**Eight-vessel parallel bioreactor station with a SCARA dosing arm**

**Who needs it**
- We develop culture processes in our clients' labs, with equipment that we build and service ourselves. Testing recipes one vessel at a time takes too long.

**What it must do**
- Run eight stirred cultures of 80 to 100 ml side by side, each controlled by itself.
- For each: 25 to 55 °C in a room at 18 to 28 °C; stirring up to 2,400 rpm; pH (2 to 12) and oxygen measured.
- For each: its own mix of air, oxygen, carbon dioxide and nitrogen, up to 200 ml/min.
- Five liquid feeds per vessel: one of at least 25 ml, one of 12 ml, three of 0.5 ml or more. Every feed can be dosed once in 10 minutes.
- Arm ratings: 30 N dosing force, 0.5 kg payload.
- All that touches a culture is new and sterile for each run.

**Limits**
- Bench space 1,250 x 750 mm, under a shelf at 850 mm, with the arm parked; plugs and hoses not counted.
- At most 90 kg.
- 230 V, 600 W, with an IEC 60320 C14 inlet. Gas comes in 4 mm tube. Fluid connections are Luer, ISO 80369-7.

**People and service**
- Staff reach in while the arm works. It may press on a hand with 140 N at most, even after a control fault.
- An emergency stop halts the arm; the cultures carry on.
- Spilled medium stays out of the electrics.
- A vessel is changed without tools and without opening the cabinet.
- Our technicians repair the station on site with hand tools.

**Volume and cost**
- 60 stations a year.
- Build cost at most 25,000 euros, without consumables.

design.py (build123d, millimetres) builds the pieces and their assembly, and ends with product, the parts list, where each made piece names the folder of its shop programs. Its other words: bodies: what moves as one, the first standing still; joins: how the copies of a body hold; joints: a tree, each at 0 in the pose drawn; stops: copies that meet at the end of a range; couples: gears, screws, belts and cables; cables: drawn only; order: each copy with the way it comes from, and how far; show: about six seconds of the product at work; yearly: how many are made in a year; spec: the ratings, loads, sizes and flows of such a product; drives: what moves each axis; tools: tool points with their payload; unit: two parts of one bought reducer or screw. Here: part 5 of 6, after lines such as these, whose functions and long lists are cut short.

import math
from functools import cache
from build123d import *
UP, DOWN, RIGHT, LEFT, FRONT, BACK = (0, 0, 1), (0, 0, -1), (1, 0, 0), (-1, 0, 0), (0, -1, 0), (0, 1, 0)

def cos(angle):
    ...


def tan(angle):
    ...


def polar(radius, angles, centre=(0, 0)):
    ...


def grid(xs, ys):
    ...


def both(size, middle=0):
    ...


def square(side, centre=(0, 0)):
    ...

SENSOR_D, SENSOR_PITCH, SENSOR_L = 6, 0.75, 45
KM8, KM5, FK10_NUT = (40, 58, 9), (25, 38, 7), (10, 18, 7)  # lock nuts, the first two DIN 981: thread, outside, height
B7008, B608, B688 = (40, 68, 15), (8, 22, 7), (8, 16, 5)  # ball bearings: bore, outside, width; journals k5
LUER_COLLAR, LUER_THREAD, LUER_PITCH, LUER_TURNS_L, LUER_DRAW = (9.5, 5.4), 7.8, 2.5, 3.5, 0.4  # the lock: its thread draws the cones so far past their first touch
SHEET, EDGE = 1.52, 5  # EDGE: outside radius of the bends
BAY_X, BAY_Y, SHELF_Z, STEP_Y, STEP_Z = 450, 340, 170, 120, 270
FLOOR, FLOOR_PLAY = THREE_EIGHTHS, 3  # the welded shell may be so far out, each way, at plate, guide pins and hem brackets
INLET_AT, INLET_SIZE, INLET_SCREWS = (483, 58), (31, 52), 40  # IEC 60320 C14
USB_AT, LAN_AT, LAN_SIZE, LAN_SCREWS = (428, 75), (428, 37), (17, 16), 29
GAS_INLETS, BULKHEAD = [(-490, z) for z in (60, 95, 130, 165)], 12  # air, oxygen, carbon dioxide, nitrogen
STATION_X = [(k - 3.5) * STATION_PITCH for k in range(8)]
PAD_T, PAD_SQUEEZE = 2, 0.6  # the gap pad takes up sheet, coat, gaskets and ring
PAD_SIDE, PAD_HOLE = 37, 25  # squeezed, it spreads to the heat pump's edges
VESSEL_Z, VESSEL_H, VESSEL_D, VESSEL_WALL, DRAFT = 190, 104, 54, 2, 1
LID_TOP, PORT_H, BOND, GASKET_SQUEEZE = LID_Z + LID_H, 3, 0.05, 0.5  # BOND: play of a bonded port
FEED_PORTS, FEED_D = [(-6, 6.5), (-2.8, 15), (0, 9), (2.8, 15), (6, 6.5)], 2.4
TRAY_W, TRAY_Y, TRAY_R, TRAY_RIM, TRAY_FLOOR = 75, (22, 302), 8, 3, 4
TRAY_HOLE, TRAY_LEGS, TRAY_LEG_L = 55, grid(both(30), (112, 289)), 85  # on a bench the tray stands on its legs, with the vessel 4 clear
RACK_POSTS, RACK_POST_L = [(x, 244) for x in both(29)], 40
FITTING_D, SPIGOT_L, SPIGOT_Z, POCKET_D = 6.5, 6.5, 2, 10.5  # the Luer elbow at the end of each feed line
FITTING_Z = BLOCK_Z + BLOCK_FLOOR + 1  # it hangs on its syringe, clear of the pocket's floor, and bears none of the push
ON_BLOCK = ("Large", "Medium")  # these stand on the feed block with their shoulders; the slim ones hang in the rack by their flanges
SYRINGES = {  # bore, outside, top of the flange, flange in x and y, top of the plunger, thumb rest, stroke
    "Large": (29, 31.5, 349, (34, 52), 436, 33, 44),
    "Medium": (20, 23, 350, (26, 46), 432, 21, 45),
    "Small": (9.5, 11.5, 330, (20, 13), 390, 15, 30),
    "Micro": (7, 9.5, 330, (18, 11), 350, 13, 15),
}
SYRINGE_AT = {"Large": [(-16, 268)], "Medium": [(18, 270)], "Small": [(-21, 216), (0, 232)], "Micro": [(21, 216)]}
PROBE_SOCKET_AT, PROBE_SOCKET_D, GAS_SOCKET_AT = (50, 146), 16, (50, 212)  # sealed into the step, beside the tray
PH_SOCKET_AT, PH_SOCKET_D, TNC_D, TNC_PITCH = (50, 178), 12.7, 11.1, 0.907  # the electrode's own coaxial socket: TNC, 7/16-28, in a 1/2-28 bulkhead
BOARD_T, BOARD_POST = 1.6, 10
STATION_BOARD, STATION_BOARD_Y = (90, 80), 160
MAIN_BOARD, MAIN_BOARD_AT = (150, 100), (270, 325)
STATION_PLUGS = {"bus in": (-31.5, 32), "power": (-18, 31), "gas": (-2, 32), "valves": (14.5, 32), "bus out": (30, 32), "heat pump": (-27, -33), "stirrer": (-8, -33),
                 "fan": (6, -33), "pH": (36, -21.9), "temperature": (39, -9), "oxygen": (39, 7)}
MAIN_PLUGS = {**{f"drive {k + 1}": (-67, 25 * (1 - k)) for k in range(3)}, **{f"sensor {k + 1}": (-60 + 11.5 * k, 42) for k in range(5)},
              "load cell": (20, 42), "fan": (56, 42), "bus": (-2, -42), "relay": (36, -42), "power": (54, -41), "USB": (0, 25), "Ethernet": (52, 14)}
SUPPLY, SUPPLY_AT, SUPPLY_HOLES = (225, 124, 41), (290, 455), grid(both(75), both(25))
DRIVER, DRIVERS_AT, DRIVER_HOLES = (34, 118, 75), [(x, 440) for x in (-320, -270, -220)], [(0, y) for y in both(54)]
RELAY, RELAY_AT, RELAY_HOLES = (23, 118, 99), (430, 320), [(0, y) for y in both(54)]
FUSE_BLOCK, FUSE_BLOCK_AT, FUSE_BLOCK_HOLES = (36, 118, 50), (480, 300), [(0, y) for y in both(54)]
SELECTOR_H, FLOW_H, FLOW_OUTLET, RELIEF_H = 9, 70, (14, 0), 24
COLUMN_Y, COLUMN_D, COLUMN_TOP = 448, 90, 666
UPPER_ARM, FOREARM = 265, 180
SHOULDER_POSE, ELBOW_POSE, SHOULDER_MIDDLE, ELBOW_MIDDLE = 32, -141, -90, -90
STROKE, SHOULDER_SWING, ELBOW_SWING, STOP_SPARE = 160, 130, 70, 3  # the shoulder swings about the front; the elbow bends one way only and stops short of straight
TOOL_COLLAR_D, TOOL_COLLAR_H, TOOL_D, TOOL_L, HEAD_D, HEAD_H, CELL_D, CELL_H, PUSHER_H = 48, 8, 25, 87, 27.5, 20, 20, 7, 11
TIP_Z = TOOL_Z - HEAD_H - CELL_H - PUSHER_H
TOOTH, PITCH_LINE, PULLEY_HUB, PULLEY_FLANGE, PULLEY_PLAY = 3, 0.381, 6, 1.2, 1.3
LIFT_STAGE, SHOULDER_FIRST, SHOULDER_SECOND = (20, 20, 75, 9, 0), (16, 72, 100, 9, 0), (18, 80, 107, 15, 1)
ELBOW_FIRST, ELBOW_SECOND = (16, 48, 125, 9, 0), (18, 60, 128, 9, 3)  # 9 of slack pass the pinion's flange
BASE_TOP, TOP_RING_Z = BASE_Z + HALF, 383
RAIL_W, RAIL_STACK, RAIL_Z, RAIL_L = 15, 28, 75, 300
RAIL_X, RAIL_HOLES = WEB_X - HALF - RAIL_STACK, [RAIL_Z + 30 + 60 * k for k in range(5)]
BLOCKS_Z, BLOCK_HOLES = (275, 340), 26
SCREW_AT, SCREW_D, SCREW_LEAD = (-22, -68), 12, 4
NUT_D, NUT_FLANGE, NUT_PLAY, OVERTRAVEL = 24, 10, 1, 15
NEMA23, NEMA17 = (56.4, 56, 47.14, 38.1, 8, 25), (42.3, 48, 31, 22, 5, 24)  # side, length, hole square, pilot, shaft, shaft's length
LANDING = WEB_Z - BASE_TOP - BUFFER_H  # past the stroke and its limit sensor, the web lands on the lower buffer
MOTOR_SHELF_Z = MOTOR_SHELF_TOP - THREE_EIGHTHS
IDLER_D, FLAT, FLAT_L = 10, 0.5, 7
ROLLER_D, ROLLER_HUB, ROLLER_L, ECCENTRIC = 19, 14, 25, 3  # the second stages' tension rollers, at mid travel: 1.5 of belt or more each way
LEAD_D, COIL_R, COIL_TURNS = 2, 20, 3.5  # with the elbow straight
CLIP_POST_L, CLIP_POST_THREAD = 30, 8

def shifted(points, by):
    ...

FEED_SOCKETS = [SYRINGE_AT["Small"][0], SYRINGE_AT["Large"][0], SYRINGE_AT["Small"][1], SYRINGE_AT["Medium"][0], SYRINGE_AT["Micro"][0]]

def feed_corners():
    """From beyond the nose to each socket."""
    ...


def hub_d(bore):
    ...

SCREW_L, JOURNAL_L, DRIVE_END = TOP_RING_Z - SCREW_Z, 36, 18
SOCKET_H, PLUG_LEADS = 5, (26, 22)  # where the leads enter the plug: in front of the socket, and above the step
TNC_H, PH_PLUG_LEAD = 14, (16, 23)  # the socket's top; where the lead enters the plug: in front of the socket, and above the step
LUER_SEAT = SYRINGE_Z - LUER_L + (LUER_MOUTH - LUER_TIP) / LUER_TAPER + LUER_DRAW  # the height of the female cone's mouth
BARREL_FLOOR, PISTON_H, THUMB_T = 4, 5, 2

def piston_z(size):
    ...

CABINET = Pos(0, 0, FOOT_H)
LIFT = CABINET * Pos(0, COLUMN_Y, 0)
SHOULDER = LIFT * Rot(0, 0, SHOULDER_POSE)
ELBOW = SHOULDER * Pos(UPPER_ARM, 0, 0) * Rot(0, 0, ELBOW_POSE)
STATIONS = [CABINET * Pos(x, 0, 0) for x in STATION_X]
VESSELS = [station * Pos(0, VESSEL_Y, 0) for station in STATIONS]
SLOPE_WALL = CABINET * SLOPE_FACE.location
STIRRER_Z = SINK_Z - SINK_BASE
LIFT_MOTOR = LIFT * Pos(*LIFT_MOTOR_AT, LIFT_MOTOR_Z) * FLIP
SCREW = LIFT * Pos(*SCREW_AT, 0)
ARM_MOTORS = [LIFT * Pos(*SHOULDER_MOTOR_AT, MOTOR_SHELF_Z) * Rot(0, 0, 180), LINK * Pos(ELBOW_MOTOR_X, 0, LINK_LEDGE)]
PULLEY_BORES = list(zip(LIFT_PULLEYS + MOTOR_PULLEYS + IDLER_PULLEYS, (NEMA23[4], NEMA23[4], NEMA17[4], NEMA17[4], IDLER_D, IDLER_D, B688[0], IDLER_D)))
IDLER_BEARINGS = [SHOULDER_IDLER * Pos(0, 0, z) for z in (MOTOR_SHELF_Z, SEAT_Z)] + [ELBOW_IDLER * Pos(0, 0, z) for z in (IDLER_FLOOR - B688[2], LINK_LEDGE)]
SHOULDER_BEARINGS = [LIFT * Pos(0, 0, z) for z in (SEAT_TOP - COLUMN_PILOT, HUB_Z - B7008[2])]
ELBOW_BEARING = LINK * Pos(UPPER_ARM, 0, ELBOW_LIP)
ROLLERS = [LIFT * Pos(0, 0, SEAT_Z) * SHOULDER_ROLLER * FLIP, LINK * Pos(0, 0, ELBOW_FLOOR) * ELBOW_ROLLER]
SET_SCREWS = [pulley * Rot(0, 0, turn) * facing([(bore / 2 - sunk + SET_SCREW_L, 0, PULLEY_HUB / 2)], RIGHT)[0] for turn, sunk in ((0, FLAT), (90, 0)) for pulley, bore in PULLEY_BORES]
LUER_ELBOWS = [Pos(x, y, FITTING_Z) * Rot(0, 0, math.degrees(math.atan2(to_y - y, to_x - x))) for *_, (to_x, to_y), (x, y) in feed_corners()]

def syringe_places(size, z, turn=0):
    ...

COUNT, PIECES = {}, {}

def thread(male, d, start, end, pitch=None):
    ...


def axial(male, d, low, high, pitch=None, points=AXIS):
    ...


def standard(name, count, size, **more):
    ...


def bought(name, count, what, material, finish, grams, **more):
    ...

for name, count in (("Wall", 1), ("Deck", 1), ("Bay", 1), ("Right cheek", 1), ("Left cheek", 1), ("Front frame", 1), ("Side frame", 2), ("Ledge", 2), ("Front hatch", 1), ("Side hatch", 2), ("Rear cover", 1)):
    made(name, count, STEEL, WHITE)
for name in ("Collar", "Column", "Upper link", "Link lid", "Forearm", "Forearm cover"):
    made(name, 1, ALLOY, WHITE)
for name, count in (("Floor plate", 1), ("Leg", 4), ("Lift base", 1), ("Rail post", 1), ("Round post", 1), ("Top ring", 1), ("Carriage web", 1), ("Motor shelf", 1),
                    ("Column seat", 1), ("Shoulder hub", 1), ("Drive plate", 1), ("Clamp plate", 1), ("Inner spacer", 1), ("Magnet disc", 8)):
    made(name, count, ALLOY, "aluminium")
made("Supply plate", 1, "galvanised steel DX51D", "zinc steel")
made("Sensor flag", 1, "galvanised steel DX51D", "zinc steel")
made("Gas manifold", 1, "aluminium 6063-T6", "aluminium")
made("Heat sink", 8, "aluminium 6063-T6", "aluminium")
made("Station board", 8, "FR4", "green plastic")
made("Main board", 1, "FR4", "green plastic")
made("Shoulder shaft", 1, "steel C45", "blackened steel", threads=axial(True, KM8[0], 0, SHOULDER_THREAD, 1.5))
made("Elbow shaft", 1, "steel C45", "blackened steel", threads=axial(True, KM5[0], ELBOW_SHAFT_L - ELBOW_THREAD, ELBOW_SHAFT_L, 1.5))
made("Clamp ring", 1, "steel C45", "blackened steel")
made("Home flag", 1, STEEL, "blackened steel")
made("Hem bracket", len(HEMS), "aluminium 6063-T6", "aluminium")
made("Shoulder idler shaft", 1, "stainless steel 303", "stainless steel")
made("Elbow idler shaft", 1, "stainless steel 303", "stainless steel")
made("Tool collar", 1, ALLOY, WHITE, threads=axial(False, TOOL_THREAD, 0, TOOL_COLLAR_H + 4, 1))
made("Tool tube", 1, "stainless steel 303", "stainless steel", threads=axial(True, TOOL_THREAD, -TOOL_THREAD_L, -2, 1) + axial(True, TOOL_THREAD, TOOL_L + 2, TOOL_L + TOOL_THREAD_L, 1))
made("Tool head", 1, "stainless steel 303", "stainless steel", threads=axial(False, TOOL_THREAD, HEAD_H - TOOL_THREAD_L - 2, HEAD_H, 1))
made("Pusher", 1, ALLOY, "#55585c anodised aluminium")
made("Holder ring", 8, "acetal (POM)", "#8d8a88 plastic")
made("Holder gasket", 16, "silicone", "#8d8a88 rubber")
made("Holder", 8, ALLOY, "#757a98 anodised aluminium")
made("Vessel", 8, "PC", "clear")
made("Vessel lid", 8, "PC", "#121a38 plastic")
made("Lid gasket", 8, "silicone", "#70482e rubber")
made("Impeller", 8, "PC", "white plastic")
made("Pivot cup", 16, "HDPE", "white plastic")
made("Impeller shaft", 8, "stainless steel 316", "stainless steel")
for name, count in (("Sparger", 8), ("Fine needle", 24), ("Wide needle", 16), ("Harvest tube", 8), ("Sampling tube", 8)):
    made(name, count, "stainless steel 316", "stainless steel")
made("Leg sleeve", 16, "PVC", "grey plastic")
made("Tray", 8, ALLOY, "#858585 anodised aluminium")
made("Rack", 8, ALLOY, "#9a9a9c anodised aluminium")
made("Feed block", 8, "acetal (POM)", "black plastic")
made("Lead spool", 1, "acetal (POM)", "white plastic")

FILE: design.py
# Screws in the lift and the arm, the lock nuts, the set screws, the tool's threads and the elbow's sensor get medium threadlocker.
for name, count, size in (
        ("Foot screw", 6, "M5x12"), ("Earth screw", 6, "M6x10"), ("Supply plate screw", 4, "M4x10"), ("Clamp screw", 4, "M4x20"),
        ("Roller screw", 2, "M4x30"), ("Unit screw", 10, "M4x10"), ("Manifold screw", 4, "M4x30"),
        ("Flow controller screw", 16, "M3x20"), ("Leg bolt", 4, "M6x60"), ("Post bolt", 3, "M6x25"), ("Top ring bolt", 3, "M6x16"), ("Rail screw", 5, "M4x20"),
        ("Support screw", 4, "M4x20"), ("Lift motor screw", 4, "M4x10"), ("Block screw", 8, "M4x12"), ("Shelf screw", 4, "M5x20"), ("Spacer bolt", 2, "M5x70"),
        ("Clamp plate screw", 2, "M4x14"), ("Column screw", 6, "M4x20"), ("Hub screw", 4, "M4x14"), ("Shoulder motor screw", 4, "M3x14"), ("Elbow motor screw", 4, "M3x10"),
        ("Link screw", 4, "M4x20"), ("Lid screw", 11, "M3x10"), ("Plate screw", 4, "M4x14"), ("Forearm screw", 4, "M4x12"), ("Cover screw", 5, "M3x8"),
        ("Tool screw", 3, "M3x12"), ("Holder screw", 16, "M4x25"), ("Stirrer screw", 16, "M3x10"), ("Bracket bolt", 10, "M4x20")):
    standard(name, count, "ISO4762 " + size, finish="blackened steel")
for name, count, size in (("Hatch screw", 18, "M3x6"), ("Hem screw", 10, "M3x8"), ("Fan screw", 4, "M4x35"), ("Socket screw", 4, "M3x6"), ("Board screw", 36, "M3x6"),
                          ("Collar screw", 4, "M4x10"), ("Retaining screw", 8, "M3x12"), ("Sink fan screw", 32, "M3x30"), ("Idler screw", 2, "M4x10"), ("Supply screw", 4, "M4x6"),
                          ("Tray leg screw", 32, "M4x12"), ("Clip screw", 1, "M4x10"), ("Spool screw", 1, "M4x10")):
    standard(name, count, "ISO7380 " + size, finish="blackened steel")
for name, count, size in (("Rack screw", 16, "ISO10642 M4x12"), ("Tray screw", 16, "ISO10642 M4x20"), ("Set screw", 16, "ISO4026 M3x4"), ("Fan nut", 4, "ISO10511 M4"), ("Earth nut", 2, "ISO7040 M6"),
                          ("Clinch nut", 18, "CLINCH M3"), ("Dowel", 9, "ISO2338 4x12"), ("Load cell nut", 1, "ISO4032 M4"),
                          ("Motor washer", 8, "ISO7089 M3"), ("Idler washer", 2, "ISO7089 M4"), ("Clip washer", 1, "ISO7089 M4"), ("Stem screw", 8, "ISO4026 M3x4")):
    standard(name, count, size)
bought("Earth washer", 4, "serrated lock washer DIN 6798 A 6.4", "stainless steel", "stainless steel", 0.3)
bought("Guide screw", 2, "shoulder screw 4 x 25, thread M3", "steel", "ground steel", 3.5, threads=axial(True, 3, -7, 0))
bought("Guide pin", 2, "tapered locating pin 8 x 30, thread M5", "steel", "zinc steel", 10, threads=axial(True, 5, -8, 0))
bought("Tray pin", 16, "self-clinching pilot pin 5 x 8", "stainless steel", "stainless steel", 1.2)
for name, count in (("Collar washer", 4), ("Spool washer", 1)):
    bought(name, count, "heavy washer 4.3 x 12 x 1.6", "steel", "zinc steel", 1.2)
bought("Bracket washer", 10, "mudguard washer 4.3 x 20 x 1.5", "steel", "zinc steel", 3.5)
bought("Shoulder stop pin", 1, "hardened dowel pin 6 x 28, 60 HRC", "bearing steel", "ground steel", 6.2)
bought("Elbow stop pin", 1, "hardened dowel pin 6 x 12, 60 HRC", "bearing steel", "ground steel", 2.6)
for ring in ("inner", "outer"):
    standard(f"Screw bearing {ring}", 1, "BEARING 608")
    standard(f"Idler bearing {ring}", 4, "BEARING 688")
    bought(f"Elbow bearing {ring}", 1, "sealed crossed roller bearing 25 x 41 x 8, split outer ring, preloaded, 3.8 kN static", "bearing steel", "ground steel", 15 if ring == "inner" else 30)
    bought(f"Shoulder bearing {ring}", 2, "sealed angular contact ball bearing 7008, 40 x 68 x 15", "bearing steel", "ground steel", 70 if ring == "inner" else 120)
for name, kind, (d, outside, height), pitch, grams in (("Shoulder lock nut", "DIN 981 KM8", KM8, 1.5, 85), ("Elbow lock nut", "DIN 981 KM5", KM5, 1.5, 30),
                                                       ("Screw lock nut", "of the FK10 support", FK10_NUT, 1, 8)):
    bought(name, 1, f"slotted bearing lock nut {kind}, M{d} x {pitch}, {outside} x {height}", "steel", "blackened steel", grams, threads=axial(False, d, 0, height, pitch))
bought("Shoulder key", 1, "parallel key DIN 6885 A 5 x 5 x 20", "steel C45", "bright steel", 4)
bought("Elbow key", 1, "parallel key DIN 6885 A 5 x 5 x 14", "steel C45", "bright steel", 3)
bought("Shelf spacer", 2, "spacer sleeve 10 x 5.3 x 50", "aluminium", "aluminium", 8)
bought("Board post", 36, "hexagon standoff M3 x 10, male and female", "brass", "nickel", 2, threads=axial(True, 3, -6, 0) + axial(False, 3, BOARD_POST - 6, BOARD_POST))
for name, count, length, grams in (("Rack post", 16, RACK_POST_L, 5), ("Tray leg", 32, TRAY_LEG_L, 11)):
    bought(name, count, f"round standoff 8 x {length}, M4 both ends", "aluminium", "aluminium", grams, threads=axial(False, 4, 0, 10) + axial(False, 4, length - 10, length))
bought("Grommet", 8, "rubber grommet for a 5 mm hole, 5 x 3, 1.5 mm panel", "rubber", "black rubber", 0.19, flexible=True)
bought("Foot", 6, "rubber foot 30 x 15, screw hole M5, 21 kg", "rubber", "black rubber", 10)
bought("Cable clamp", 2, "two-part strain relief clamp 48 x 12 x 14, for a flat cable 25 x 4", "PA6", "black plastic", 6)
bought("Cable grip", 1, "slit multi-cable grommet for a 36 hole", "rubber", "black rubber", 14)
bought("Lead clip", 1, "nylon P-clip 4 mm, 10 wide, M4, black", "PA6", "black plastic", 0.55, flexible=True)
bought("Clip post", 1, "hexagon standoff M4 x 30, male and female", "brass", "brass", 10.8,
       threads=axial(True, 4, -CLIP_POST_THREAD, 0) + axial(False, 4, CLIP_POST_L - CLIP_POST_THREAD, CLIP_POST_L))
bought("Earth lug", 6, "ring terminal M6, 1.5 mm2", "copper", "tin", 1.5)
bought("Wiper", 1, "press-in lip wiper 90 x 96 x 6, low friction, for dry running", "rubber NBR", "black rubber", 8)
bought("Lower buffer", 1, "rubber buffer 20 x 25, stud M6", "rubber", "black rubber", 16, threads=axial(True, 6, -18, 0))
bought("Upper buffer", 1, "rubber buffer 10 x 8, stud M4", "rubber", "black rubber", 3, threads=axial(True, 4, -10, 0))

RAIL, BALL_SCREW, SUPPORT = "profile rail 15, 300 long, with two carriages, 11.4 kN", "ball screw and nut 12 x 4, thread 313 long, 8.8 kN", "fixed ball screw support FK10 with paired angular contact bearings"
bought("Rail", 1, RAIL, "bearing steel", "ground steel", 435)
bought("Rail block", 2, RAIL, "bearing steel", "ground steel", 180, threads=[thread(False, 4, (RAIL_STACK, y, z), (RAIL_STACK - 5, y, z)) for y, z in square(BLOCK_HOLES)])
bought("Ball screw", 1, BALL_SCREW, "bearing steel", "bright steel", 290, threads=axial(True, SCREW_D, 0, SCREW_L, SCREW_LEAD) + axial(True, 10, -JOURNAL_L, -20, 1))
bought("Ball nut", 1, BALL_SCREW, "bearing steel", "grey steel", 137, threads=axial(False, SCREW_D, -30, NUT_FLANGE, SCREW_LEAD))
bought("Nut switch", 2, "miniature plunger switch M5, 24 V 0.1 A, closed while pressed", "stainless steel", "stainless steel", 4, threads=axial(True, 5, -8, 0))
bought("Screw support", 1, SUPPORT, "steel", "blackened steel", 150)
bought("Support sleeve", 1, SUPPORT, "bearing steel", "ground steel", 55)
LIFT_DRIVE = "closed-loop stepper motor NEMA 23 x 56, 1.2 N m, 2.8 A, with 24 V power-off brake 1 N m and multi-turn absolute encoder"
ARM_DRIVE = "closed-loop stepper motor NEMA 17 x 48, 0.55 N m, 2 A, with multi-turn absolute encoder"
bought("Lift motor", 1, LIFT_DRIVE, "laminated steel", "black paint", 530)
bought("Lift rotor", 1, LIFT_DRIVE, "steel", "ground steel", 180)
bought("Lift brake", 1, LIFT_DRIVE, "steel", "zinc steel", 380)
bought("Lift encoder", 1, LIFT_DRIVE, "PBT", "black plastic", 30)
bought("Arm motor", 2, ARM_DRIVE, "laminated steel", "black paint", 280, threads=axial(False, 3, -4.5, 0, points=square(NEMA17[2])))
bought("Arm rotor", 2, ARM_DRIVE, "steel", "ground steel", 90)
bought("Arm encoder", 2, ARM_DRIVE, "PBT", "black plastic", 20)
for name, count, stage, which, bore, grams in (
        ("Lift pulley", 2, LIFT_STAGE, 0, NEMA23[4], 9), ("Motor pulley", 2, ELBOW_FIRST, 0, NEMA17[4], 7), ("Shoulder pulley", 1, SHOULDER_FIRST, 1, IDLER_D, 120),
        ("Shoulder pinion", 1, SHOULDER_SECOND, 0, IDLER_D, 9), ("Elbow pulley", 1, ELBOW_FIRST, 1, B688[0], 55), ("Elbow pinion", 1, ELBOW_SECOND, 0, IDLER_D, 7)):
    bought(name, count, f"flanged timing pulley HTD 3M with a {PULLEY_HUB} mm hub, {stage[which]} teeth, {stage[3]} mm belt, bore {bore}", "aluminium 6061", "aluminium", grams,
           threads=[thread(False, 3, *[(*polar(d / 2, [turn])[0], PULLEY_HUB / 2) for d in (bore, hub_d(bore))]) for turn in (0, 90)])
ROLLER = "belt tension roller 19 x 18 on needle bearings, eccentric hub for an M4 screw"
bought("Roller hub", 2, ROLLER, "steel", "zinc steel", 27)
bought("Tension roller", 2, ROLLER, "bearing steel", "ground steel", 18)
bought("Shoulder wheel", 1, "timing pulley HTD 3M, 80 teeth, 15 mm belt, bored to order: 40, keyway, pin hole", "aluminium 6061", "aluminium", 180)
bought("Elbow wheel", 1, "timing pulley HTD 3M, 60 teeth, 9 mm belt, bored to order: 25, keyway", "aluminium 6061", "aluminium", 80)
for name, stage in (("Lift belt", LIFT_STAGE), ("Shoulder first belt", SHOULDER_FIRST), ("Shoulder second belt", SHOULDER_SECOND), ("Elbow first belt", ELBOW_FIRST), ("Elbow second belt", ELBOW_SECOND)):
    bought(name, 1, f"timing belt round-tooth 3 mm, {stage[3]} wide, endless, {stage[2] * TOOTH} long, {stage[2]} teeth", "rubber", "black rubber", round(stage[2] * stage[3] / 150), flexible=True)
bought("Sensor", 5, "inductive proximity sensor M6 x 0.75 x 45, flush, 2 mm, 24 V, PNP", "stainless steel", "stainless steel", 8, threads=axial(True, SENSOR_D, -SENSOR_L, 0, SENSOR_PITCH))
bought("Sensor nut", 4, "thin lock nut M6 x 0.75", "brass", "nickel", 1, threads=axial(False, SENSOR_D, 0, 2.5, SENSOR_PITCH))
bought("Load cell", 1, "miniature load cell 200 N, 20 x 7, two M4 studs", "stainless steel", "stainless steel", 16, threads=axial(True, 4, -5, 0) + axial(True, 4, CELL_H, CELL_H + 8))

FAN_UNIT, INLET = "axial fan 92 x 92 x 25, 24 V 3 W, 87 m3/h", "IEC appliance inlet C14 with switch, T5A fuse and filter, 250 V 10 A, screwed"
STOP, START = "emergency stop button for a 22.3 hole, fluted 30 mm head, twist release, three NC contacts 24 V 3 A", "push button 22 mm, momentary, 24 V lamp"
RAISE = "push button 22 mm, momentary, flush, two NO contacts 24 V 3 A"
bought("Fan", 1, FAN_UNIT, "PBT", "black plastic", 60)
bought("Fan rotor", 1, FAN_UNIT, "PBT", "black plastic", 35)
bought("Mains inlet", 1, INLET, "PA6", "#3a3a3c plastic", 45, threads=axial(False, 3, -SHEET - 5, -SHEET, points=grid(both(INLET_SCREWS / 2), [0])))
bought("Mains rocker", 1, INLET, "PC", "#a01c24 plastic", 2)
bought("Ethernet socket", 1, "panel socket RJ45 with two M3 inserts", "PBT", "#3a3a3c plastic", 12, threads=axial(False, 3, -SHEET - 5, -SHEET, points=grid(both(LAN_SCREWS / 2), [0])))
for name, what, finish, grams in (("Stop button", STOP, "#6e1216 plastic", 25), ("Start button", START, "#2a2c2a plastic", 22), ("Raise button", RAISE, "#2a2c2a plastic", 22),
                                  ("USB socket", "panel socket USB, M22", "#17692f plastic", 18)):
    bought(name, 1, what, "PA6", finish, grams, threads=axial(True, 22, -12, 0, 1))
bought("Stop button head", 1, STOP, "PA6", "#8e161c plastic", 7)
bought("Start button cap", 1, START, "PC", "#139a3e plastic", 1)
bought("Raise button cap", 1, RAISE, "PC", "white plastic", 1)
bought("Panel nut", 4, "panel nut M22 x 1", "brass", "nickel", 6, threads=axial(False, 22, 0, 4, 1))
bought("Gas inlet", 4, "push-in bulkhead union M12 x 1, 4 mm tube", "brass", "nickel", 18, threads=axial(True, BULKHEAD, -18, 0, 1))
bought("Gas inlet nut", 4, "panel nut M12 x 1", "brass", "nickel", 2, threads=axial(False, BULKHEAD, 0, 4, 1))
bought("Gas socket", 8, "push-in bulkhead union M12 x 1 with face seal, 4 mm tube", "brass", "nickel", 18, threads=axial(True, BULKHEAD, -18, 0, 1))
bought("Gas socket nut", 8, "panel nut M12 x 1", "brass", "nickel", 2, threads=axial(False, BULKHEAD, 0, 4, 1))
bought("Probe socket", 8, "panel socket M12, 4 poles, IP67, thread M16 x 1.5 with face seal", "brass", "nickel", 16,
       threads=axial(True, PROBE_SOCKET_D, -10, 0, 1.5) + axial(False, 12, SOCKET_H - 8, SOCKET_H, 1))
bought("Probe socket nut", 8, "panel nut M16 x 1.5", "brass", "nickel", 3, threads=axial(False, PROBE_SOCKET_D, 0, 3, 1.5))
bought("Probe plug", 8, "angled plug M12, 4 poles, IP67, with coupling screw", "TPU", "black plastic", 12, threads=axial(True, 12, -7, 0, 1))
bought("pH socket", 8, "coaxial bulkhead socket TNC, IP67, shell insulated from the panel, PTFE dielectric over 1e12 ohm, thread 1/2-28 with face seal", "brass", "nickel", 14,
       threads=axial(True, PH_SOCKET_D, -10, 0, TNC_PITCH) + axial(True, TNC_D, 3, TNC_H, TNC_PITCH))
bought("pH socket nut", 8, "panel nut 1/2-28", "brass", "nickel", 2, threads=axial(False, PH_SOCKET_D, 0, 3, TNC_PITCH))
bought("pH plug", 8, "angled coaxial plug TNC, IP67, polyethylene dielectric, with coupling nut and insulating boot", "brass", "black plastic", 15,
       threads=axial(False, TNC_D, 5, TNC_H, TNC_PITCH))
bought("Gallery plug", 8, "screw plug M6 with seal", "brass", "nickel", 3, threads=axial(True, 6, -6, 0))
bought("Gas regulator", 4, "preset pressure regulator 1 bar, thread M6 with seal, 4 mm tube", "brass", "nickel", 60, threads=axial(True, 6, -6, 0))
bought("Relief valve", 8, "in-line relief valve, opens at 0.3 bar, thread M5 with seal, 4 mm tube", "brass", "nickel", 12, threads=axial(True, 5, -5, 0))
bought("Selector valve", 8, "block of four 2/2 solenoid gas valves with checks, manifold mount with seals, 24 V 2 W each", "aluminium", "black plastic", 150)
bought("Flow controller", 8, "mass flow controller 200 ml/min, manifold mount with seal and check valve, 24 V 2 W", "aluminium", "#30343a paint", 170,
       threads=axial(False, 5, FLOW_H - 7, FLOW_H, points=[FLOW_OUTLET]))
bought("Power supply", 1, "enclosed power supply 24 V 600 W, 25 A, 225 x 124 x 41", "aluminium", "aluminium", 980, threads=axial(False, 4, 0, 5, points=SUPPLY_HOLES))
bought("Axis driver", 3, "closed-loop stepper driver 24 V 5 A, step and direction, jog input, RS-485, with alarm and brake outputs", "aluminium", "black paint", 280)
bought("Safety relay", 1, "safety relay 24 V, two channels, monitored manual reset, 3 NO contacts 8 A and a signal output", "PA6", "#e0b818 plastic", 200)
bought("Fuse block", 1, "fused distribution block 24 V 30 A, twelve ways, with return bar", "PA6", "grey plastic", 160)

STIRRER = "brushless motor 28 x 42 with Hall sensors and speed electronics, 24 V 15 W, 3000 rpm"
LINE_SET = "gamma-stable sampling set: two PVC hoses 4.5 with pinch clamps, Luer caps and a needle-free valve"
bought("Heat pump", 8, "thermoelectric module 40 x 40 with 22 centre hole, sealed, 24 V 1.5 A", "ceramic", "white plastic", 20)
bought("Lead bush", 17, "insulating sleeve 4.8 x 3.2 x 8", "silicone", "white rubber", 0.1)
bought("Gap pad", 8, f"self-adhesive thermal gap pad {PAD_SIDE} x {PAD_SIDE} x {PAD_T}, 6 W/mK, 40 Shore 00", "silicone", "grey rubber", 6)
bought("Thermal cut-out", 8, "bimetal thermal cut-out 15 x 7 x 3.6, opens at 70 C, 5 A", "PBT", "white plastic", 1)
bought("Sink cut-out", 8, "bimetal thermal cut-out 15 x 7 x 3.6, opens at 80 C, 5 A", "PBT", "white plastic", 1)
SINK_FAN_UNIT, OXYGEN = "axial fan 80 x 80 x 25, 24 V 2 W, 64 m3/h", "reusable optical oxygen sensor for dye spots, 0 to 100%, 5 V, on a 4 mm steel stem"
bought("Sink fan", 8, SINK_FAN_UNIT, "PBT", "black plastic", 50)
bought("Sink fan rotor", 8, SINK_FAN_UNIT, "PBT", "black plastic", 30)
bought("Luer elbow", 40, "female Luer lock elbow with check valve, ISO 80369-7, for a bonded 2.4 tube", "PC", "clear", 0.3,
       threads=axial(True, LUER_THREAD, LUER_SEAT - FITTING_Z - LUER_TURNS_L, LUER_SEAT - FITTING_Z, LUER_PITCH))
bought("Pivot ball", 8, "precision ball 3, zirconia", "ceramic", "white plastic", 0.09)
bought("Stirrer motor", 8, STIRRER, "aluminium", "black paint", 85)
bought("Stirrer rotor", 8, STIRRER, "steel", "ground steel", 30)
bought("Drive magnet", 8, "ring magnet NdFeB 20 x 8 x 4, four poles", "NdFeB", "nickel", 8)
bought("Follower magnet", 8, "four-pole ring magnet 20 x 9, encapsulated in polycarbonate", "PC", "white plastic", 8)
bought("Oxygen sensor", 8, OXYGEN, "PC", "black plastic", 5)
bought("Sensor window", 8, OXYGEN, "PC", "clear", 0.05)
bought("Sensor cap", 8, OXYGEN, "PC", "#7a7e7a plastic", 0.4)
bought("Oxygen spot", 8, "self-adhesive luminescent oxygen sensor spot 6 x 0.5, on polyester film", "PET", "#d88890 plastic", 0.02)
bought("pH probe", 8, "single-use pH electrode 8 x 95, pH 2 to 12", "PC", "#2c2c2c plastic", 14)
bought("Temperature probe", 8, "Pt100 probe 3 x 90 with port adapter", "stainless steel 316", "#383a3a plastic", 12)
bought("Sterile filter", 16, "sterile gas filter 15, 0.2 micron, hydrophobic PVDF, gamma-stable", "acrylic", "#a8385a plastic", 1.5)
bought("Harvest line", 8, LINE_SET, "PVC", "#9c9ea0 plastic", 1.6)
bought("Sampling line", 8, LINE_SET, "PVC", "#9c9ea0 plastic", 1.3)
bought("Pinch clamp", 16, LINE_SET, "PP", "#c8cacc plastic", 1)
bought("Luer cap", 24, LINE_SET, "PP", "#222222 plastic", 0.6)
bought("Sampling valve", 8, LINE_SET, "PC", "#5e5cb4 plastic", 1.5)
for size, millilitres, grams in (("Large", 30, 10), ("Medium", 15, 6), ("Small", 2, 1.5), ("Micro", 0.5, 1)):
    count, what = 8 * len(SYRINGE_AT[size]), f"sterile syringe {millilitres} ml, Luer lock"
    bought(f"{size} barrel", count, what, "PP", "#9b9b9d plastic", grams, threads=axial(False, LUER_THREAD, -LUER_COLLAR[1], LUER_TURNS_L - LUER_COLLAR[1], LUER_PITCH))
    bought(f"{size} plunger", count, what, "PP", "#727476 plastic", grams)


def every(*names):
    """All copies of these pieces; a name with a number is that copy."""
    return [copy for name in names for copy in ([f"{name}-{k + 1}" for k in range(COUNT[name])] if name in COUNT else [name])]


def some(name, first, last):
    return [f"{name}-{k}" for k in range(first, last + 1)]


def of(station, *names):
    """The copies that belong to one station."""
    return [copy for name in names for copy in some(name, station * COUNT[name] // 8 + 1, (station + 1) * COUNT[name] // 8)]


def set_screws(*pulleys):
    return [f"Set screw-{k + more}" for k in pulleys for more in (0, len(PULLEY_BORES))]


def pairs(first, second, how):
    """Joins each copy of the first piece to its copy of the second."""
    ours, theirs = every(first), every(second)
    return [[copy, theirs[k * len(theirs) // len(ours)], how] for k, copy in enumerate(ours)]


def point(place, x=0, y=0, z=0):
    return [round(v, 3) for v in (place * Pos(x, y, z)).position]


def hinge(name, on, moves, place, **more):
    return {"name": name, "type": "hinge", "on": on, "moves": moves, "at": point(place), "axis": UP, **more}


PLUNGERS = [(size, k + 1, place) for size in SYRINGES for k, place in enumerate(syringe_places(size, piston_z(size)))]
BODIES = {
    "frame": ["Floor plate-1"],  # the fans' rotors, the rocker, the buttons and the switches' plungers move inside their bought units
    "lift screw": every("Ball screw", "Support sleeve", "Screw lock nut", "Screw bearing inner", "Lift pulley-2", *set_screws(2)),
    "lift rotor": every("Lift rotor", "Lift pulley-1", *set_screws(1)),
    "lift nut": ["Ball nut-1"],
    "carriage": every("Carriage web", "Rail block", "Block screw", "Motor shelf", "Column seat", "Shelf screw", "Shelf spacer", "Spacer bolt", "Guide screw", "Nut switch", "Column",
                      "Sensor flag", "Cable clamp-2", "Clamp screw-3", "Clamp screw-4",
                      "Column screw", "Shoulder bearing outer", "Idler bearing outer-1", "Idler bearing outer-2", "Arm motor-1", "Arm encoder-1", "Shoulder motor screw", "Sensor-4",
                      "Sensor nut-4", "Shoulder first belt", "Shoulder second belt", *some("Motor washer", 1, 4), "Idler washer", "Idler screw", "Roller hub-1", "Roller screw-1", "Cable grip"),
    "shoulder roller": ["Tension roller-1"],
    "shoulder rotor": every("Arm rotor-1", "Motor pulley-1", *set_screws(3)),
    "shoulder idler": every("Shoulder idler shaft", "Shoulder pulley", "Shoulder pinion", *set_screws(5, 6), "Idler bearing inner-1", "Idler bearing inner-2"),
    "upper link": every("Upper link", "Shoulder shaft", "Shoulder bearing inner", "Shoulder key", "Shoulder wheel", "Shoulder stop pin", "Home flag", "Shoulder lock nut", "Shoulder hub", "Hub screw",
                        *some("Dowel", 1, 4), "Link screw", "Link lid", "Lid screw", "Drive plate", "Plate screw", "Arm motor-2", "Arm encoder-2", "Elbow motor screw", "Idler bearing outer-3",
                        "Idler bearing outer-4", "Elbow first belt", "Elbow second belt", "Elbow bearing outer", "Clamp ring", "Retaining screw", "Sensor-5",
                        *some("Motor washer", 5, 8), "Roller hub-2", "Roller screw-2", "Clip post", "Lead clip", "Clip washer", "Clip screw"),
    "elbow roller": ["Tension roller-2"],
    "elbow rotor": every("Arm rotor-2", "Motor pulley-2", *set_screws(4)),
    "elbow idler": every("Elbow idler shaft", "Elbow pulley", "Elbow pinion", *set_screws(7, 8), "Idler bearing inner-3", "Idler bearing inner-4"),
    "forearm": every("Forearm", "Elbow shaft", "Elbow bearing inner", "Inner spacer", "Elbow key", "Elbow wheel", "Elbow lock nut", "Dowel-5", "Elbow stop pin", "Forearm screw", "Forearm cover", "Cover screw",
                     "Tool collar", "Tool screw", "Tool tube", "Tool head", "Lead bush-17", "Load cell", "Load cell nut", "Pusher", "Lead spool", "Spool washer", "Spool screw"),
    **{f"stirrer {k + 1}": of(k, "Stirrer rotor", "Magnet disc", "Drive magnet") for k in range(8)},
    **{f"impeller {k + 1}": of(k, "Impeller shaft", "Follower magnet", "Impeller") for k in range(8)},
    **{f"{size.lower()} plunger {k}": [f"{size} plunger-{k}"] for size, k, _ in PLUNGERS},
}


def over(station, place):
    """The shoulder and elbow angles that put the pusher over that place of a station."""
    x, y = STATION_X[station] + place[0], place[1] - COLUMN_Y
    elbow = -math.acos((x * x + y * y - UPPER_ARM ** 2 - FOREARM ** 2) / (2 * UPPER_ARM * FOREARM))
    shoulder = math.atan2(y, x) - math.atan2(FOREARM * math.sin(elbow), UPPER_ARM + FOREARM * math.cos(elbow))
    return {"shoulder": round(math.degrees(shoulder) - SHOULDER_POSE, 2), "elbow": round(math.degrees(elbow) - ELBOW_POSE, 2)}

JOINTS = [
    {"name": "lift", "type": "slide", "on": "frame", "moves": "lift nut", "at": point(SCREW, z=MOTOR_SHELF_Z), "axis": UP, "range": [-LANDING, 0], "after": over(6, (0, (TRAY_Y[1] + BAY_Y) / 2))},
    {"name": "overtravel", "type": "slide", "on": "lift nut", "moves": "carriage", "at": point(LIFT, RAIL_X + RAIL_W / 2, 0, BLOCKS_Z[1]), "axis": UP, "range": [0, OVERTRAVEL],
     "after": {"lift": -2 * OVERTRAVEL}, "holds_by": "load"},
    hinge("lift screw", "frame", "lift screw", SCREW * Pos(0, 0, BASE_TOP)),
    hinge("lift rotor", "frame", "lift rotor", LIFT_MOTOR),
    hinge("shoulder", "carriage", "upper link", SHOULDER_BEARINGS[1], range=both(SHOULDER_SWING, SHOULDER_MIDDLE - SHOULDER_POSE)),
    hinge("shoulder idler", "carriage", "shoulder idler", IDLER_BEARINGS[0]),
    hinge("shoulder rotor", "carriage", "shoulder rotor", ARM_MOTORS[0]),
    hinge("shoulder roller", "carriage", "shoulder roller", ROLLERS[0] * Pos(ECCENTRIC, 0, ROLLER_L / 2)),  # both rollers idle on their belts' backs
    hinge("elbow", "upper link", "forearm", ELBOW_BEARING, range=both(ELBOW_SWING, ELBOW_MIDDLE - ELBOW_POSE)),
    hinge("elbow idler", "upper link", "elbow idler", IDLER_BEARINGS[2]),
    hinge("elbow rotor", "upper link", "elbow rotor", ARM_MOTORS[1]),
    hinge("elbow roller", "upper link", "elbow roller", ROLLERS[1] * Pos(ECCENTRIC, 0, ROLLER_L / 2)),
    *[hinge(f"stirrer {k + 1}", "frame", f"stirrer {k + 1}", vessel * Pos(0, 0, STIRRER_Z)) for k, vessel in enumerate(VESSELS)],
    *[hinge(f"impeller {k + 1}", "frame", f"impeller {k + 1}", vessel * Pos(0, 0, VESSEL_Z + 3)) for k, vessel in enumerate(VESSELS)],
    *[{"name": f"{size.lower()} plunger {k}", "type": "slide", "on": "frame", "moves": f"{size.lower()} plunger {k}", "at": point(place), "axis": UP,
       "range": [-SYRINGES[size][6], SYRINGES[size][2] - 1 - PISTON_H - piston_z(size)], "holds_by": [f"{size} plunger-{k}", f"{size} barrel-{k}"]} for size, k, place in PLUNGERS],
]

JOINS = [
    *[[a, b, "weld"] for a, b in (("Bay-1", "Wall-1"), ("Right cheek-1", "Bay-1"), ("Left cheek-1", "Bay-1"), ("Right cheek-1", "Wall-1"), ("Left cheek-1", "Wall-1"),
                                  ("Deck-1", "Wall-1"), ("Deck-1", "Bay-1"), ("Deck-1", "Right cheek-1"), ("Deck-1", "Left cheek-1"))],  # TIG, ground flush
    *pairs("Front frame", "Wall", "weld"), *pairs("Side frame", "Wall", "weld"), *pairs("Ledge", "Wall", "weld"),  # spot welds
    *[[nut, sheet, "press"] for nut, sheet in zip(every("Clinch nut"), ["Front frame-1"] * 2 + ["Side frame-1"] * 5 + ["Side frame-2"] * 5 + ["Wall-1"] * 6)],
    *pairs("Tray pin", "Bay", "press"), *pairs("Tray", "Bay", "rests"), *pairs("Wiper", "Collar", "press"),
    *pairs("Screw bearing inner", "Ball screw", "press"), *pairs("Screw bearing outer", "Top ring", "press"), *pairs("Shoulder bearing inner-2", "Shoulder shaft", "press"),
    *pairs("Shoulder bearing outer", "Column", "press"), *pairs("Shoulder stop pin", "Shoulder wheel", "press"),
    *pairs("Idler bearing outer-2", "Column seat", "press"), *pairs("Idler bearing outer-4", "Drive plate", "press"),
    *pairs("Elbow stop pin", "Forearm", "press"), *pairs("Cable grip", "Motor shelf", "press"),
    *pairs("Lead spool", "Elbow shaft", "press"),  # drawn in by a bolt through both bores, so that the bearing takes none of the force
    *[[f"Idler bearing inner-{k + 1}", ("Shoulder", "Elbow")[k // 2] + " idler shaft-1", "press"] for k in range(4)],  # light, so that the shafts draw out
    *[[f"Dowel-{k + 1}", piece, "press"] for k, piece in enumerate(every("Shoulder shaft", "Shoulder hub", "Upper link", "Upper link", "Elbow shaft", *["Rail post"] * 4))],
    *pairs("Magnet disc", "Stirrer rotor", "glue"), *pairs("Drive magnet", "Magnet disc", "glue"),  # retaining compound
    *pairs("Follower magnet", "Impeller shaft", "glue"), *pairs("Impeller", "Impeller shaft", "glue"),
    *[[f"Lead bush-{k + 1}", f"Heat sink-{k // 2 + 1}", "press"] for k in range(16)], ["Lead bush-17", "Tool head-1", "press"],
    *[[of(k, "Pivot cup")[1], *of(k, "Vessel lid"), "press"] for k in range(8)],  # should it loosen, it drops 1 mm onto the shaft and stays in its seat
    *pairs("Gap pad", "Holder", "glue"), *pairs("Thermal cut-out", "Holder", "glue"), *pairs("Sink cut-out", "Heat sink", "glue"),  # the heat pump lies on its sink in thermal paste
    *[join for size in SYRINGES for join in pairs(f"{size} barrel", "Feed block" if size in ON_BLOCK else "Rack", "rests")], *pairs("Vessel", "Holder", "rests"),
    *pairs("Leg sleeve", "Bay", "glue"),  # a sealing adhesive; the legs hang free in them
    *pairs("Vessel lid", "Vessel", "glue"),  # medical light-curing adhesive, cured through the clear wall while the lid is held on its ledge: 1600 mm2 against 200 N of gas and gasket
    *pairs("Oxygen spot", "Vessel", "glue"),
    *[join for name in ("Sparger", "pH probe", "Temperature probe", "Sterile filter", "Fine needle", "Wide needle", "Harvest tube", "Sampling tube")
      for join in pairs(name, "Vessel lid", "glue")],
    *pairs("Harvest line", "Harvest tube", "glue"), *pairs("Sampling line", "Sampling tube", "glue"),
    *[[barrel, of(k, "Luer elbow")[FEED_SOCKETS.index(place)], "press"]  # the Luer cones, wedged by their locks
      for k in range(8) for size, places in SYRINGE_AT.items() for barrel, place in zip(of(k, f"{size} barrel"), places)],
]


def put(*names, way=UP, travel=30):
    return {"put": every(*names), "from": list(way), "travel": travel}


def heading(place, way=UP):
    return [round(v, 5) for v in (place * Pos(*way)).position - place.position]


def put_round(name, *moves):
    return {"put": every(name), "path": [list(move) for move in moves]}


def wound(name):
    return {"put": every(name), "in_place": "wound"}  # an endless belt, laid on slack and then tensioned


def group(name, *steps):
    return {"group": name, "steps": list(steps)}


def tighten(k):
    return [put(f"Set screw-{n + 1}", way=heading(SET_SCREWS[n]), travel=10) for n in (k - 1, k - 1 + len(PULLEY_BORES))]


def vessel_steps(k):
    """One vessel, built in the clean room with its five feed lines and its plugs, then bagged and gamma sterilised; it holds no electronics."""
    lower_cup, upper_cup = of(k, "Pivot cup")
    return [
        group(f"impeller {k + 1}", {"put": of(k, "Impeller shaft")}, put(*of(k, "Impeller"), way=DOWN)),
        group(f"lid {k + 1}", {"put": of(k, "Vessel lid")}, put(upper_cup, way=DOWN), put(*of(k, "Lid gasket"), f"@impeller {k + 1}", way=DOWN), put(*of(k, "Sparger"), way=DOWN, travel=110),
              put(*of(k, "Follower magnet"), way=DOWN), put(*of(k, "Fine needle", "Wide needle", "Harvest tube", "Sampling tube"), travel=130), put(*of(k, "pH probe", "Temperature probe"), travel=130),
              put(*of(k, "Sterile filter"), travel=70), put(*of(k, "Harvest line", "Sampling line", "Pinch clamp", "Luer cap", "Sampling valve"), travel=130)),
        group(f"vessel {k + 1}", {"put": of(k, "Vessel")}, put(lower_cup, travel=110), put(*of(k, "Pivot ball"), travel=110), put_round(*of(k, "Oxygen spot"), (0, 8, 0), (0, 0, 80)),
              put(f"@lid {k + 1}", travel=130)),
        group(f"tray {k + 1}", {"put": of(k, "Tray")}, put(*of(k, "Feed block")), put(*of(k, "Rack post")), put(*of(k, "Tray screw", "Tray leg"), way=DOWN),
              put(*of(k, "Tray leg screw")), put(*of(k, "Rack")), put(*of(k, "Rack screw"))),
    ]


SLOPE_OUT, SLOPE_IN = heading(SLOPE_WALL), heading(SLOPE_WALL, DOWN)
ORDER = [
    *[group(f"stirrer {k + 1}", {"put": of(k, "Stirrer motor", "Stirrer rotor")}, put(*of(k, "Magnet disc")), put(*of(k, "Drive magnet"))) for k in range(8)],
    group("shell", {"put": ["Wall-1"]}, put("Front frame", way=BACK), put("Side frame-1", "Ledge-2", way=LEFT), put("Side frame-2", "Ledge-1", way=RIGHT), put("Bay", travel=260),
          put("Right cheek", "Left cheek", travel=260), put("Deck", travel=200),
          put(*some("Clinch nut", 1, 2), way=BACK), put(*some("Clinch nut", 3, 7), way=LEFT), put(*some("Clinch nut", 8, 12), way=RIGHT), put(*some("Clinch nut", 13, 18), way=FRONT),
          put("Tray pin", "Leg sleeve", way=DOWN), put("Grommet", way=FRONT), put("Collar"), put("Collar washer", way=DOWN), put("Collar screw", way=DOWN),
          put("Fan", "Fan rotor", way=LEFT), put("Fan screw", way=RIGHT, travel=40), put("Fan nut", way=LEFT),
          put("Mains inlet", "Mains rocker", way=LEFT, travel=50), put("Ethernet socket", way=LEFT, travel=50), put("Socket screw", "USB socket", way=RIGHT), put("Panel nut-3", way=LEFT),
          put("Stop button", "Stop button head", way=SLOPE_OUT, travel=50), put("Start button", "Start button cap", way=SLOPE_OUT, travel=50),
          put("Panel nut-1", "Panel nut-2", way=SLOPE_IN, travel=50), put("Raise button", "Raise button cap", way=LEFT, travel=50), put("Panel nut-4", way=RIGHT, travel=40),
          put("Gas inlet", "Earth screw-5", way=BACK), put("Gas inlet nut", "Earth lug-5", way=FRONT), put("Earth nut-1", way=FRONT),
          put("Probe socket", "pH socket", "Gas socket"), put("Probe socket nut", "pH socket nut", "Gas socket nut", way=DOWN),
          put(*some("Holder gasket", 1, 8)), put("Holder ring"), put(*some("Holder gasket", 9, 16)), put("Holder"), put("Gap pad", "Thermal cut-out", way=DOWN),
          put("Oxygen sensor", "Sensor window", "Sensor cap", travel=60), put("Stem screw", way=FRONT, travel=10),
          put("Heat pump", way=DOWN), put("Heat sink", way=DOWN), put("Holder screw", *some("Lead bush", 1, 16), way=DOWN, travel=60),
          put("Sink cut-out", way=BACK, travel=10), *[put(f"@stirrer {k + 1}", way=DOWN, travel=75) for k in range(8)], put("Stirrer screw", way=DOWN, travel=60),
          put("Sink fan", "Sink fan rotor", way=DOWN), put("Sink fan screw", way=DOWN, travel=40)),
    group("shoulder idler", {"put": ["Shoulder idler shaft-1"]}, put("Idler bearing outer-1", "Idler bearing inner-1", way=DOWN)),
    group("spindle", {"put": ["Shoulder shaft-1"]}, put("Dowel-1"), put("Shoulder hub"), put("Hub screw", travel=60), put("Dowel-2")),
    group("column", {"put": ["Column-1"]}, put("Shoulder bearing outer-1", "Shoulder bearing inner-1", way=DOWN), put("Shoulder bearing outer-2", "Shoulder bearing inner-2", travel=70),
          put("Column seat", way=DOWN), put("Column screw", way=DOWN), put("@spindle", travel=350), put("Shoulder key", way=heading(SHOULDER, RIGHT), travel=10),
          put("Shoulder wheel", way=DOWN, travel=50), put("Shoulder stop pin", way=DOWN, travel=40), put("Home flag", way=DOWN), put("Shoulder lock nut", way=DOWN),
          put("Idler bearing outer-2", "Idler bearing inner-2", way=DOWN), put("Roller hub-1", "Tension roller-1", way=DOWN), put("Roller screw-1", way=DOWN, travel=40)),
    group("top ring", {"put": ["Top ring-1"]}, put("Upper buffer", way=DOWN)),
    group("rail post", {"put": ["Rail post-1"]}, put("Dowel-6", "Dowel-7", way=DOWN), put("Dowel-8", "Dowel-9"), put("Clamp plate", way=LEFT), put("Clamp plate screw", way=LEFT),
          put("Cable clamp-1", "Rail", way=RIGHT), put("Clamp screw-1", "Clamp screw-2", "Rail screw", way=RIGHT), put(*some("Sensor", 1, 3), way=LEFT, travel=50), put(*some("Sensor nut", 1, 3), way=RIGHT)),
    group("carriage", {"put": ["Carriage web-1"]}, put("Rail block", "Sensor flag", way=LEFT), put("Block screw", "Motor shelf", "Cable clamp-2", way=RIGHT),
          put("Clamp screw-3", "Clamp screw-4", way=RIGHT), put("Shelf screw-1", "Shelf screw-2", way=LEFT), put("Nut switch")),
    group("lift", {"put": ["Lift base-1"]}, put("Screw support", "Support sleeve"), put("Support screw"), put("Lift motor", "Lift rotor", "Lift brake", "Lift encoder", travel=40),
          put("Lift motor screw", travel=110), put("@rail post"), put("Round post", "Lower buffer"), put("Post bolt", way=DOWN),
          put("Ball screw", "Ball nut", travel=80), put("@carriage", travel=160), put("Guide screw", way=DOWN, travel=40),
          put("Screw lock nut", way=DOWN), put("Lift pulley", way=DOWN), *tighten(1), *tighten(2), wound("Lift belt"),
          put("Arm motor-1", "Arm rotor-1", "Arm encoder-1", way=DOWN), put(*some("Motor washer", 1, 4)), put("Shoulder motor screw"), put("Motor pulley-1"), *tighten(3),
          put("Sensor-4", way=DOWN, travel=50), put("Sensor nut-4", way=DOWN), put("Cable grip"), put("@column", travel=80), put("Shelf screw-3", "Shelf screw-4", way=LEFT),
          put("Shoulder pulley", way=RIGHT, travel=80), put("Shoulder pinion", way=RIGHT, travel=60),
          wound("Shoulder first belt"), wound("Shoulder second belt"),  # the endless belts are laid on before the shaft goes through them
          put("@shoulder idler", way=DOWN, travel=70), put("Idler washer", way=DOWN), put("Idler screw", way=DOWN), *tighten(5), *tighten(6),
          put("Shelf spacer", way=RIGHT), put("Spacer bolt", way=DOWN, travel=75),
          put("Screw bearing inner", "Screw bearing outer"), put("@top ring", travel=300), put("Top ring bolt")),
    group("elbow idler", {"put": ["Elbow idler shaft-1"]}, put("Idler bearing outer-3", "Idler bearing inner-3", way=DOWN), put("Elbow pinion", travel=50), *tighten(8)),
    group("elbow drive", {"put": ["Drive plate-1"]}, put("Arm motor-2", "Arm rotor-2", "Arm encoder-2", way=DOWN), put(*some("Motor washer", 5, 8)), put("Elbow motor screw"),
          put("Motor pulley-2"), *tighten(4),
          put("Idler bearing outer-4", "Idler bearing inner-4", way=DOWN), put("@elbow idler", way=DOWN, travel=40),
          put("Elbow pulley"), *tighten(7), wound("Elbow first belt")),
    group("tip", {"put": ["Tool head-1"]}, put("Load cell", way=DOWN), put("Load cell nut"), put("Lead bush-17"), put("Pusher", way=DOWN)),
    group("tool", {"put": ["Forearm cover-1"]}, put("Tool collar", way=DOWN), put("Tool screw"), put("Tool tube", way=DOWN), put("@tip", way=DOWN)),
    group("supply", {"put": ["Supply plate-1"]}, put("Power supply"), put("Supply screw", way=DOWN)),
    group("rear cover", {"put": ["Rear cover-1"]}, put("Earth screw-6", way=BACK), put("Earth lug-6", way=FRONT), put("Earth nut-2", way=FRONT)),
    group("elbow shaft", {"put": ["Elbow shaft-1"]}, put("Dowel-5", way=DOWN)),
    *[step for k in range(8) for step in vessel_steps(k)],
    {"put": ["Floor plate-1"]}, put("Foot", way=DOWN), put("Foot screw", way=DOWN),
    put("@supply", "Guide pin", "Axis driver", "Safety relay", "Fuse block", "Board post", "Gas manifold", "Leg", "Earth washer"), put("Supply plate screw", *some("Earth lug", 1, 4), travel=50),
    put("Unit screw", "Manifold screw", *some("Earth screw", 1, 4), "Station board", "Main board", "Gas regulator", "Selector valve", travel=110), put("Board screw", "Flow controller", travel=80),
    put("Flow controller screw", "Relief valve", travel=80),
    put(*some("Gallery plug", 1, 4), way=LEFT, travel=15), put(*some("Gallery plug", 5, 8), way=RIGHT, travel=15), put("@lift"), put("Leg bolt", travel=70),
    # The brackets stay loose and pushed back while the shell is lowered and centred on the column; their bolts are tightened after the hem screws.
    put("Hem bracket"), put("Bracket washer", way=DOWN), put("Bracket bolt", way=DOWN),
    put("@shell", travel=700), put(*some("Hem screw", 1, 4), way=FRONT), put(*some("Hem screw", 7, 8), way=LEFT), put(*some("Hem screw", 9, 10), way=RIGHT),
    put("Wiper", travel=280), put("Upper link"), put("Link screw", travel=70), put("Dowel-3", "Dowel-4", "Sensor-5", travel=70),
    put("Elbow bearing outer", "Elbow bearing inner", travel=70), put("Clamp ring", "Inner spacer", travel=70),
    put("Retaining screw", travel=70), put("@elbow shaft", way=DOWN, travel=60), put("Elbow key", way=heading(ELBOW, RIGHT), travel=8), put("Elbow wheel", travel=70),
    put("Elbow lock nut", travel=70), wound("Elbow second belt"), put("@elbow drive", travel=110), put("Plate screw", travel=50),
    put("Roller hub-2", "Tension roller-2", travel=60), put("Roller screw-2", travel=60), put("Clip post", travel=60),
    group("forearm", {"put": ["Forearm-1"]}, put("Elbow stop pin")), put("@forearm", way=DOWN), put("Forearm screw", way=DOWN, travel=50),
    put("Lead spool"),  # its groove leaves the bore 135 degrees clockwise of the forearm, within 15
    put("@tool", way=DOWN), put("Cover screw", way=DOWN),
    # The load cell's lead comes up through shaft and spool with the tool; both ends of its coil are clamped with the elbow opened to its stop.
    put("Lead clip"), put("Clip washer", "Spool washer"), put("Clip screw", "Spool screw"), put("Link lid"), put("Lid screw"),
    put("Front hatch", way=FRONT), put("Side hatch-1", way=RIGHT), put("Side hatch-2", way=LEFT), put("@rear cover", way=BACK),
    put(*some("Hatch screw", 1, 2), *some("Hem screw", 5, 6), way=FRONT), put(*some("Hatch screw", 3, 7), way=RIGHT), put(*some("Hatch screw", 8, 12), way=LEFT),
    put(*some("Hatch screw", 13, 18), way=BACK),
    *[put(f"@tray {k + 1}", travel=140) for k in range(8)], *[put(f"@vessel {k + 1}", travel=200) for k in range(8)],
    put("Probe plug", "pH plug"), put_round("Luer elbow", (0, 0, 14), (0, -90, 0), (0, 0, 60)),
    *[put(f"{size} barrel", f"{size} plunger", travel=60) for size in SYRINGES],
]


def dose(station, size, push):
    """Swing over a plunger, feel for it, press it and rise again."""
    touch, plunger = SYRINGES[size][4] - TIP_Z, f"{size.lower()} plunger {station * len(SYRINGE_AT[size]) + 1}"
    return [(over(station, SYRINGE_AT[size][0]), 1.1), ({"lift": touch}, 0.5), ({"lift": touch - push, plunger: -push}, 0.7), ({"lift": -10}, 0.5)]


MOVES = dose(6, "Large", 35) + dose(1, "Small", 25) + [({"shoulder": 0, "elbow": 0, "lift": 0}, 1.3)]
SHOW = [{"move": {**move, **{f"{joint} {k + 1}": round(720 * sum(s for _, s in MOVES[:step + 1])) for joint in ("stirrer", "impeller") for k in range(8)}}, "seconds": seconds}
        for step, (move, seconds) in enumerate(MOVES)]

# ================================================================ cables and tubes
# Leads that run together are drawn as one sheathed cable, without their plugs and ties
# 230 V 3 A   mains inlet (switch, T5A fuse, filter) -> power supply, 0.75 mm2; earth -> its own screw in the floor plate; three more screws -> shell, rear cover and supply, 1.5 mm2
# 24 V 25 A   power supply -> fuse block, 4 mm2 each way; 20.8 A at most while the arm moves, since the main board then holds the heat pumps to 9 A together
#   8 x 3 A   fuse block -> station board (2.4 A) -> heat pump 1.5 A (H-bridge and LC filter; cut-outs of holder and sink in series), sink fan 0.08 A, stirrer 0.63 A (speed signal),
#             flow controller 0.08 A, selector valves 0.08 A (one at a time); four-wire Pt100 -> probe plug and socket -> the board's 16-bit converter; oxygen sensor -> grommet -> board;
#             pH electrode -> its own coaxial lead, TNC plug and socket -> SMA socket and guarded buffer on the board (the screen is the reference, at half the supply);
#             RS-485 bus from the main board through all eight
#   1 x 2 A   fuse block -> main board (0.3 A) -> fan 0.13 A, five proximity sensors, load cell (bridge converter), USB and Ethernet sockets;
#             step, direction and enable to the three drivers, and from them the alarm loop and, by RS-485, the absolute positions: no axis searches for its home
#   1 x 8 A   fuse block -> safety relay -> driver 1 by its first contact, drivers 2 and 3 by its second (5 A peak each, 4.3 A from the supply together), 1 mm2
#             driver 1 -> lift motor 2.8 A, its encoder and its brake 0.3 A; driver 2 -> shoulder motor 2 A and encoder; driver 3 -> elbow motor 2 A and encoder
#   1 x 3 A   fuse block -> third contact of the emergency button -> raise button -> driver 1 alone (1.5 A at its jog speed of 10 mm/s)
# 5 V         a converter on each board
# Each channel of the safety relay runs through one contact of the emergency button and one nut switch. If one opens, the drivers lose their supply and the lift
# brake falls in, while stirring, heating and gas go on. Nothing bridges a nut switch. The start button is only the relay's monitored reset: it acts on release, with both channels
# closed, so a held or stuck button resets nothing. Driver 1 runs down only while current flows in its direction input, and that lead passes the relay's third contact.
# So once the relay has dropped, the lift can only rise: the raise button, while it is held, feeds driver 1 by one contact and closes its jog input by the other.
# Gas         four inlets -> regulators -> four galleries -> the station's four valves, which blend by opening in turn -> flow controller -> relief valve -> gas socket
#             -> sterile filter -> sparger; out by the second filter
# Feed        syringe -> Luer elbow -> tube -> needle, which ends in the culture; five to a vessel and sterilised with it. The tube is bonded over the needle's stub.
#             A line holds 0.1 ml (bore 0.5), or 0.3 ml for the two large syringes (bore 1); harvest and samples leave by the two dip tubes and their hoses
BEND = 3.6  # radius of the bends, in diameters
GREY, BLACK, RED, EARTH, HOSE, CLEAR_TUBE = "grey rubber", "black rubber", "#c0281e plastic", "#9ab428 plastic", "#3a78c8 plastic", "clear"


def leg(body, place, *points):
    return [(body, (place * Pos(*p)).position) for p in points]


def fixed(*points):
    return leg("frame", CABINET, *points)


def cable(d, finish, *legs):
    """Runs straight from point to point, and rounds each corner."""
    corners = [corner for part in legs for corner in part]
    ways = [(b - a).normalized() for (_, a), (_, b) in zip(corners, corners[1:])]
    through = [(*corners[0], ways[0])]
    for (body, corner), before, after in zip(corners[1:], ways, ways[1:]):
        turn = before.get_angle(after)
        reach, sag = BEND * d * tan(turn / 2), BEND * d * (1 / cos(turn / 2) - 1)
        middle = [(body, corner + (after - before).normalized() * sag, (before + after).normalized())] if turn > 50 else []
        through += [(body, corner - before * reach, before), *middle, (body, corner + after * reach, after)] if turn > 1 else [(body, corner, after)]
    through.append((*corners[-1], ways[-1]))
    return {"d": d, "finish": finish, "through": [[body, [round(v, 2) for v in p], [round(v, 4) for v in way]] for body, p, way in through]}


def down_to(end, height):
    """The last two points of a lead that comes down into a terminal."""
    return [(*end[:2], height), end]


def up_from(start, height):
    return down_to(start, height)[::-1]


BOARD_TOP = FLOOR + BOARD_POST + BOARD_T
BAND = {"shoulder motor": 4, "shoulder encoder": 3, "sensor 4": 2.5, "motor": 3.5, "encoder": 3, "home": LEAD_D, "load cell": LEAD_D, "switch 1": 2.5, "switch 2": 2.5}  # the flat cable's leads


def main_plug(name):
    return (*shifted([MAIN_PLUGS[name]], MAIN_BOARD_AT)[0], BOARD_TOP)


def station_plug(station, name):
    return (*shifted([STATION_PLUGS[name]], (STATION_X[station], STATION_BOARD_Y))[0], BOARD_TOP)


def terminal(at, size, y, x=0):
    """On top of a driver, the relay or the fuse block."""
    return at[0] + x, at[1] + y, FLOOR + size[2]


def supply_terminal(k):
    return SUPPLY_AT[0] + SUPPLY[0] / 2 - 9, SUPPLY_AT[1] + (k - 4) * 9.5, FLOOR + SHEET + 24


def driver_terminal(k, y):
    return terminal(DRIVERS_AT[2 - k], DRIVER, y)


def relay_terminal(y):
    return terminal(RELAY_AT, RELAY, y)


def fuse_terminal(y, x=0):
    return terminal(FUSE_BLOCK_AT, FUSE_BLOCK, y, x)


def feed_cables(k):
    level, over_lid = FITTING_Z + SPIGOT_Z, LID_TOP + 15
    return [cable(FEED_D, CLEAR_TUBE, leg("frame", VESSELS[k], (px, py, LID_TOP + PORT_H), (px, py, over_lid), (px, 50, over_lid), (corners[0][0], 88, level)),
                  leg("frame", STATIONS[k], *[(x, y, level) for x, y in corners[:-1]]), leg("frame", STATIONS[k] * elbow, (SPIGOT_L, 0, SPIGOT_Z)))
            for (px, py), corners, elbow in zip(FEED_PORTS, feed_corners(), LUER_ELBOWS)]
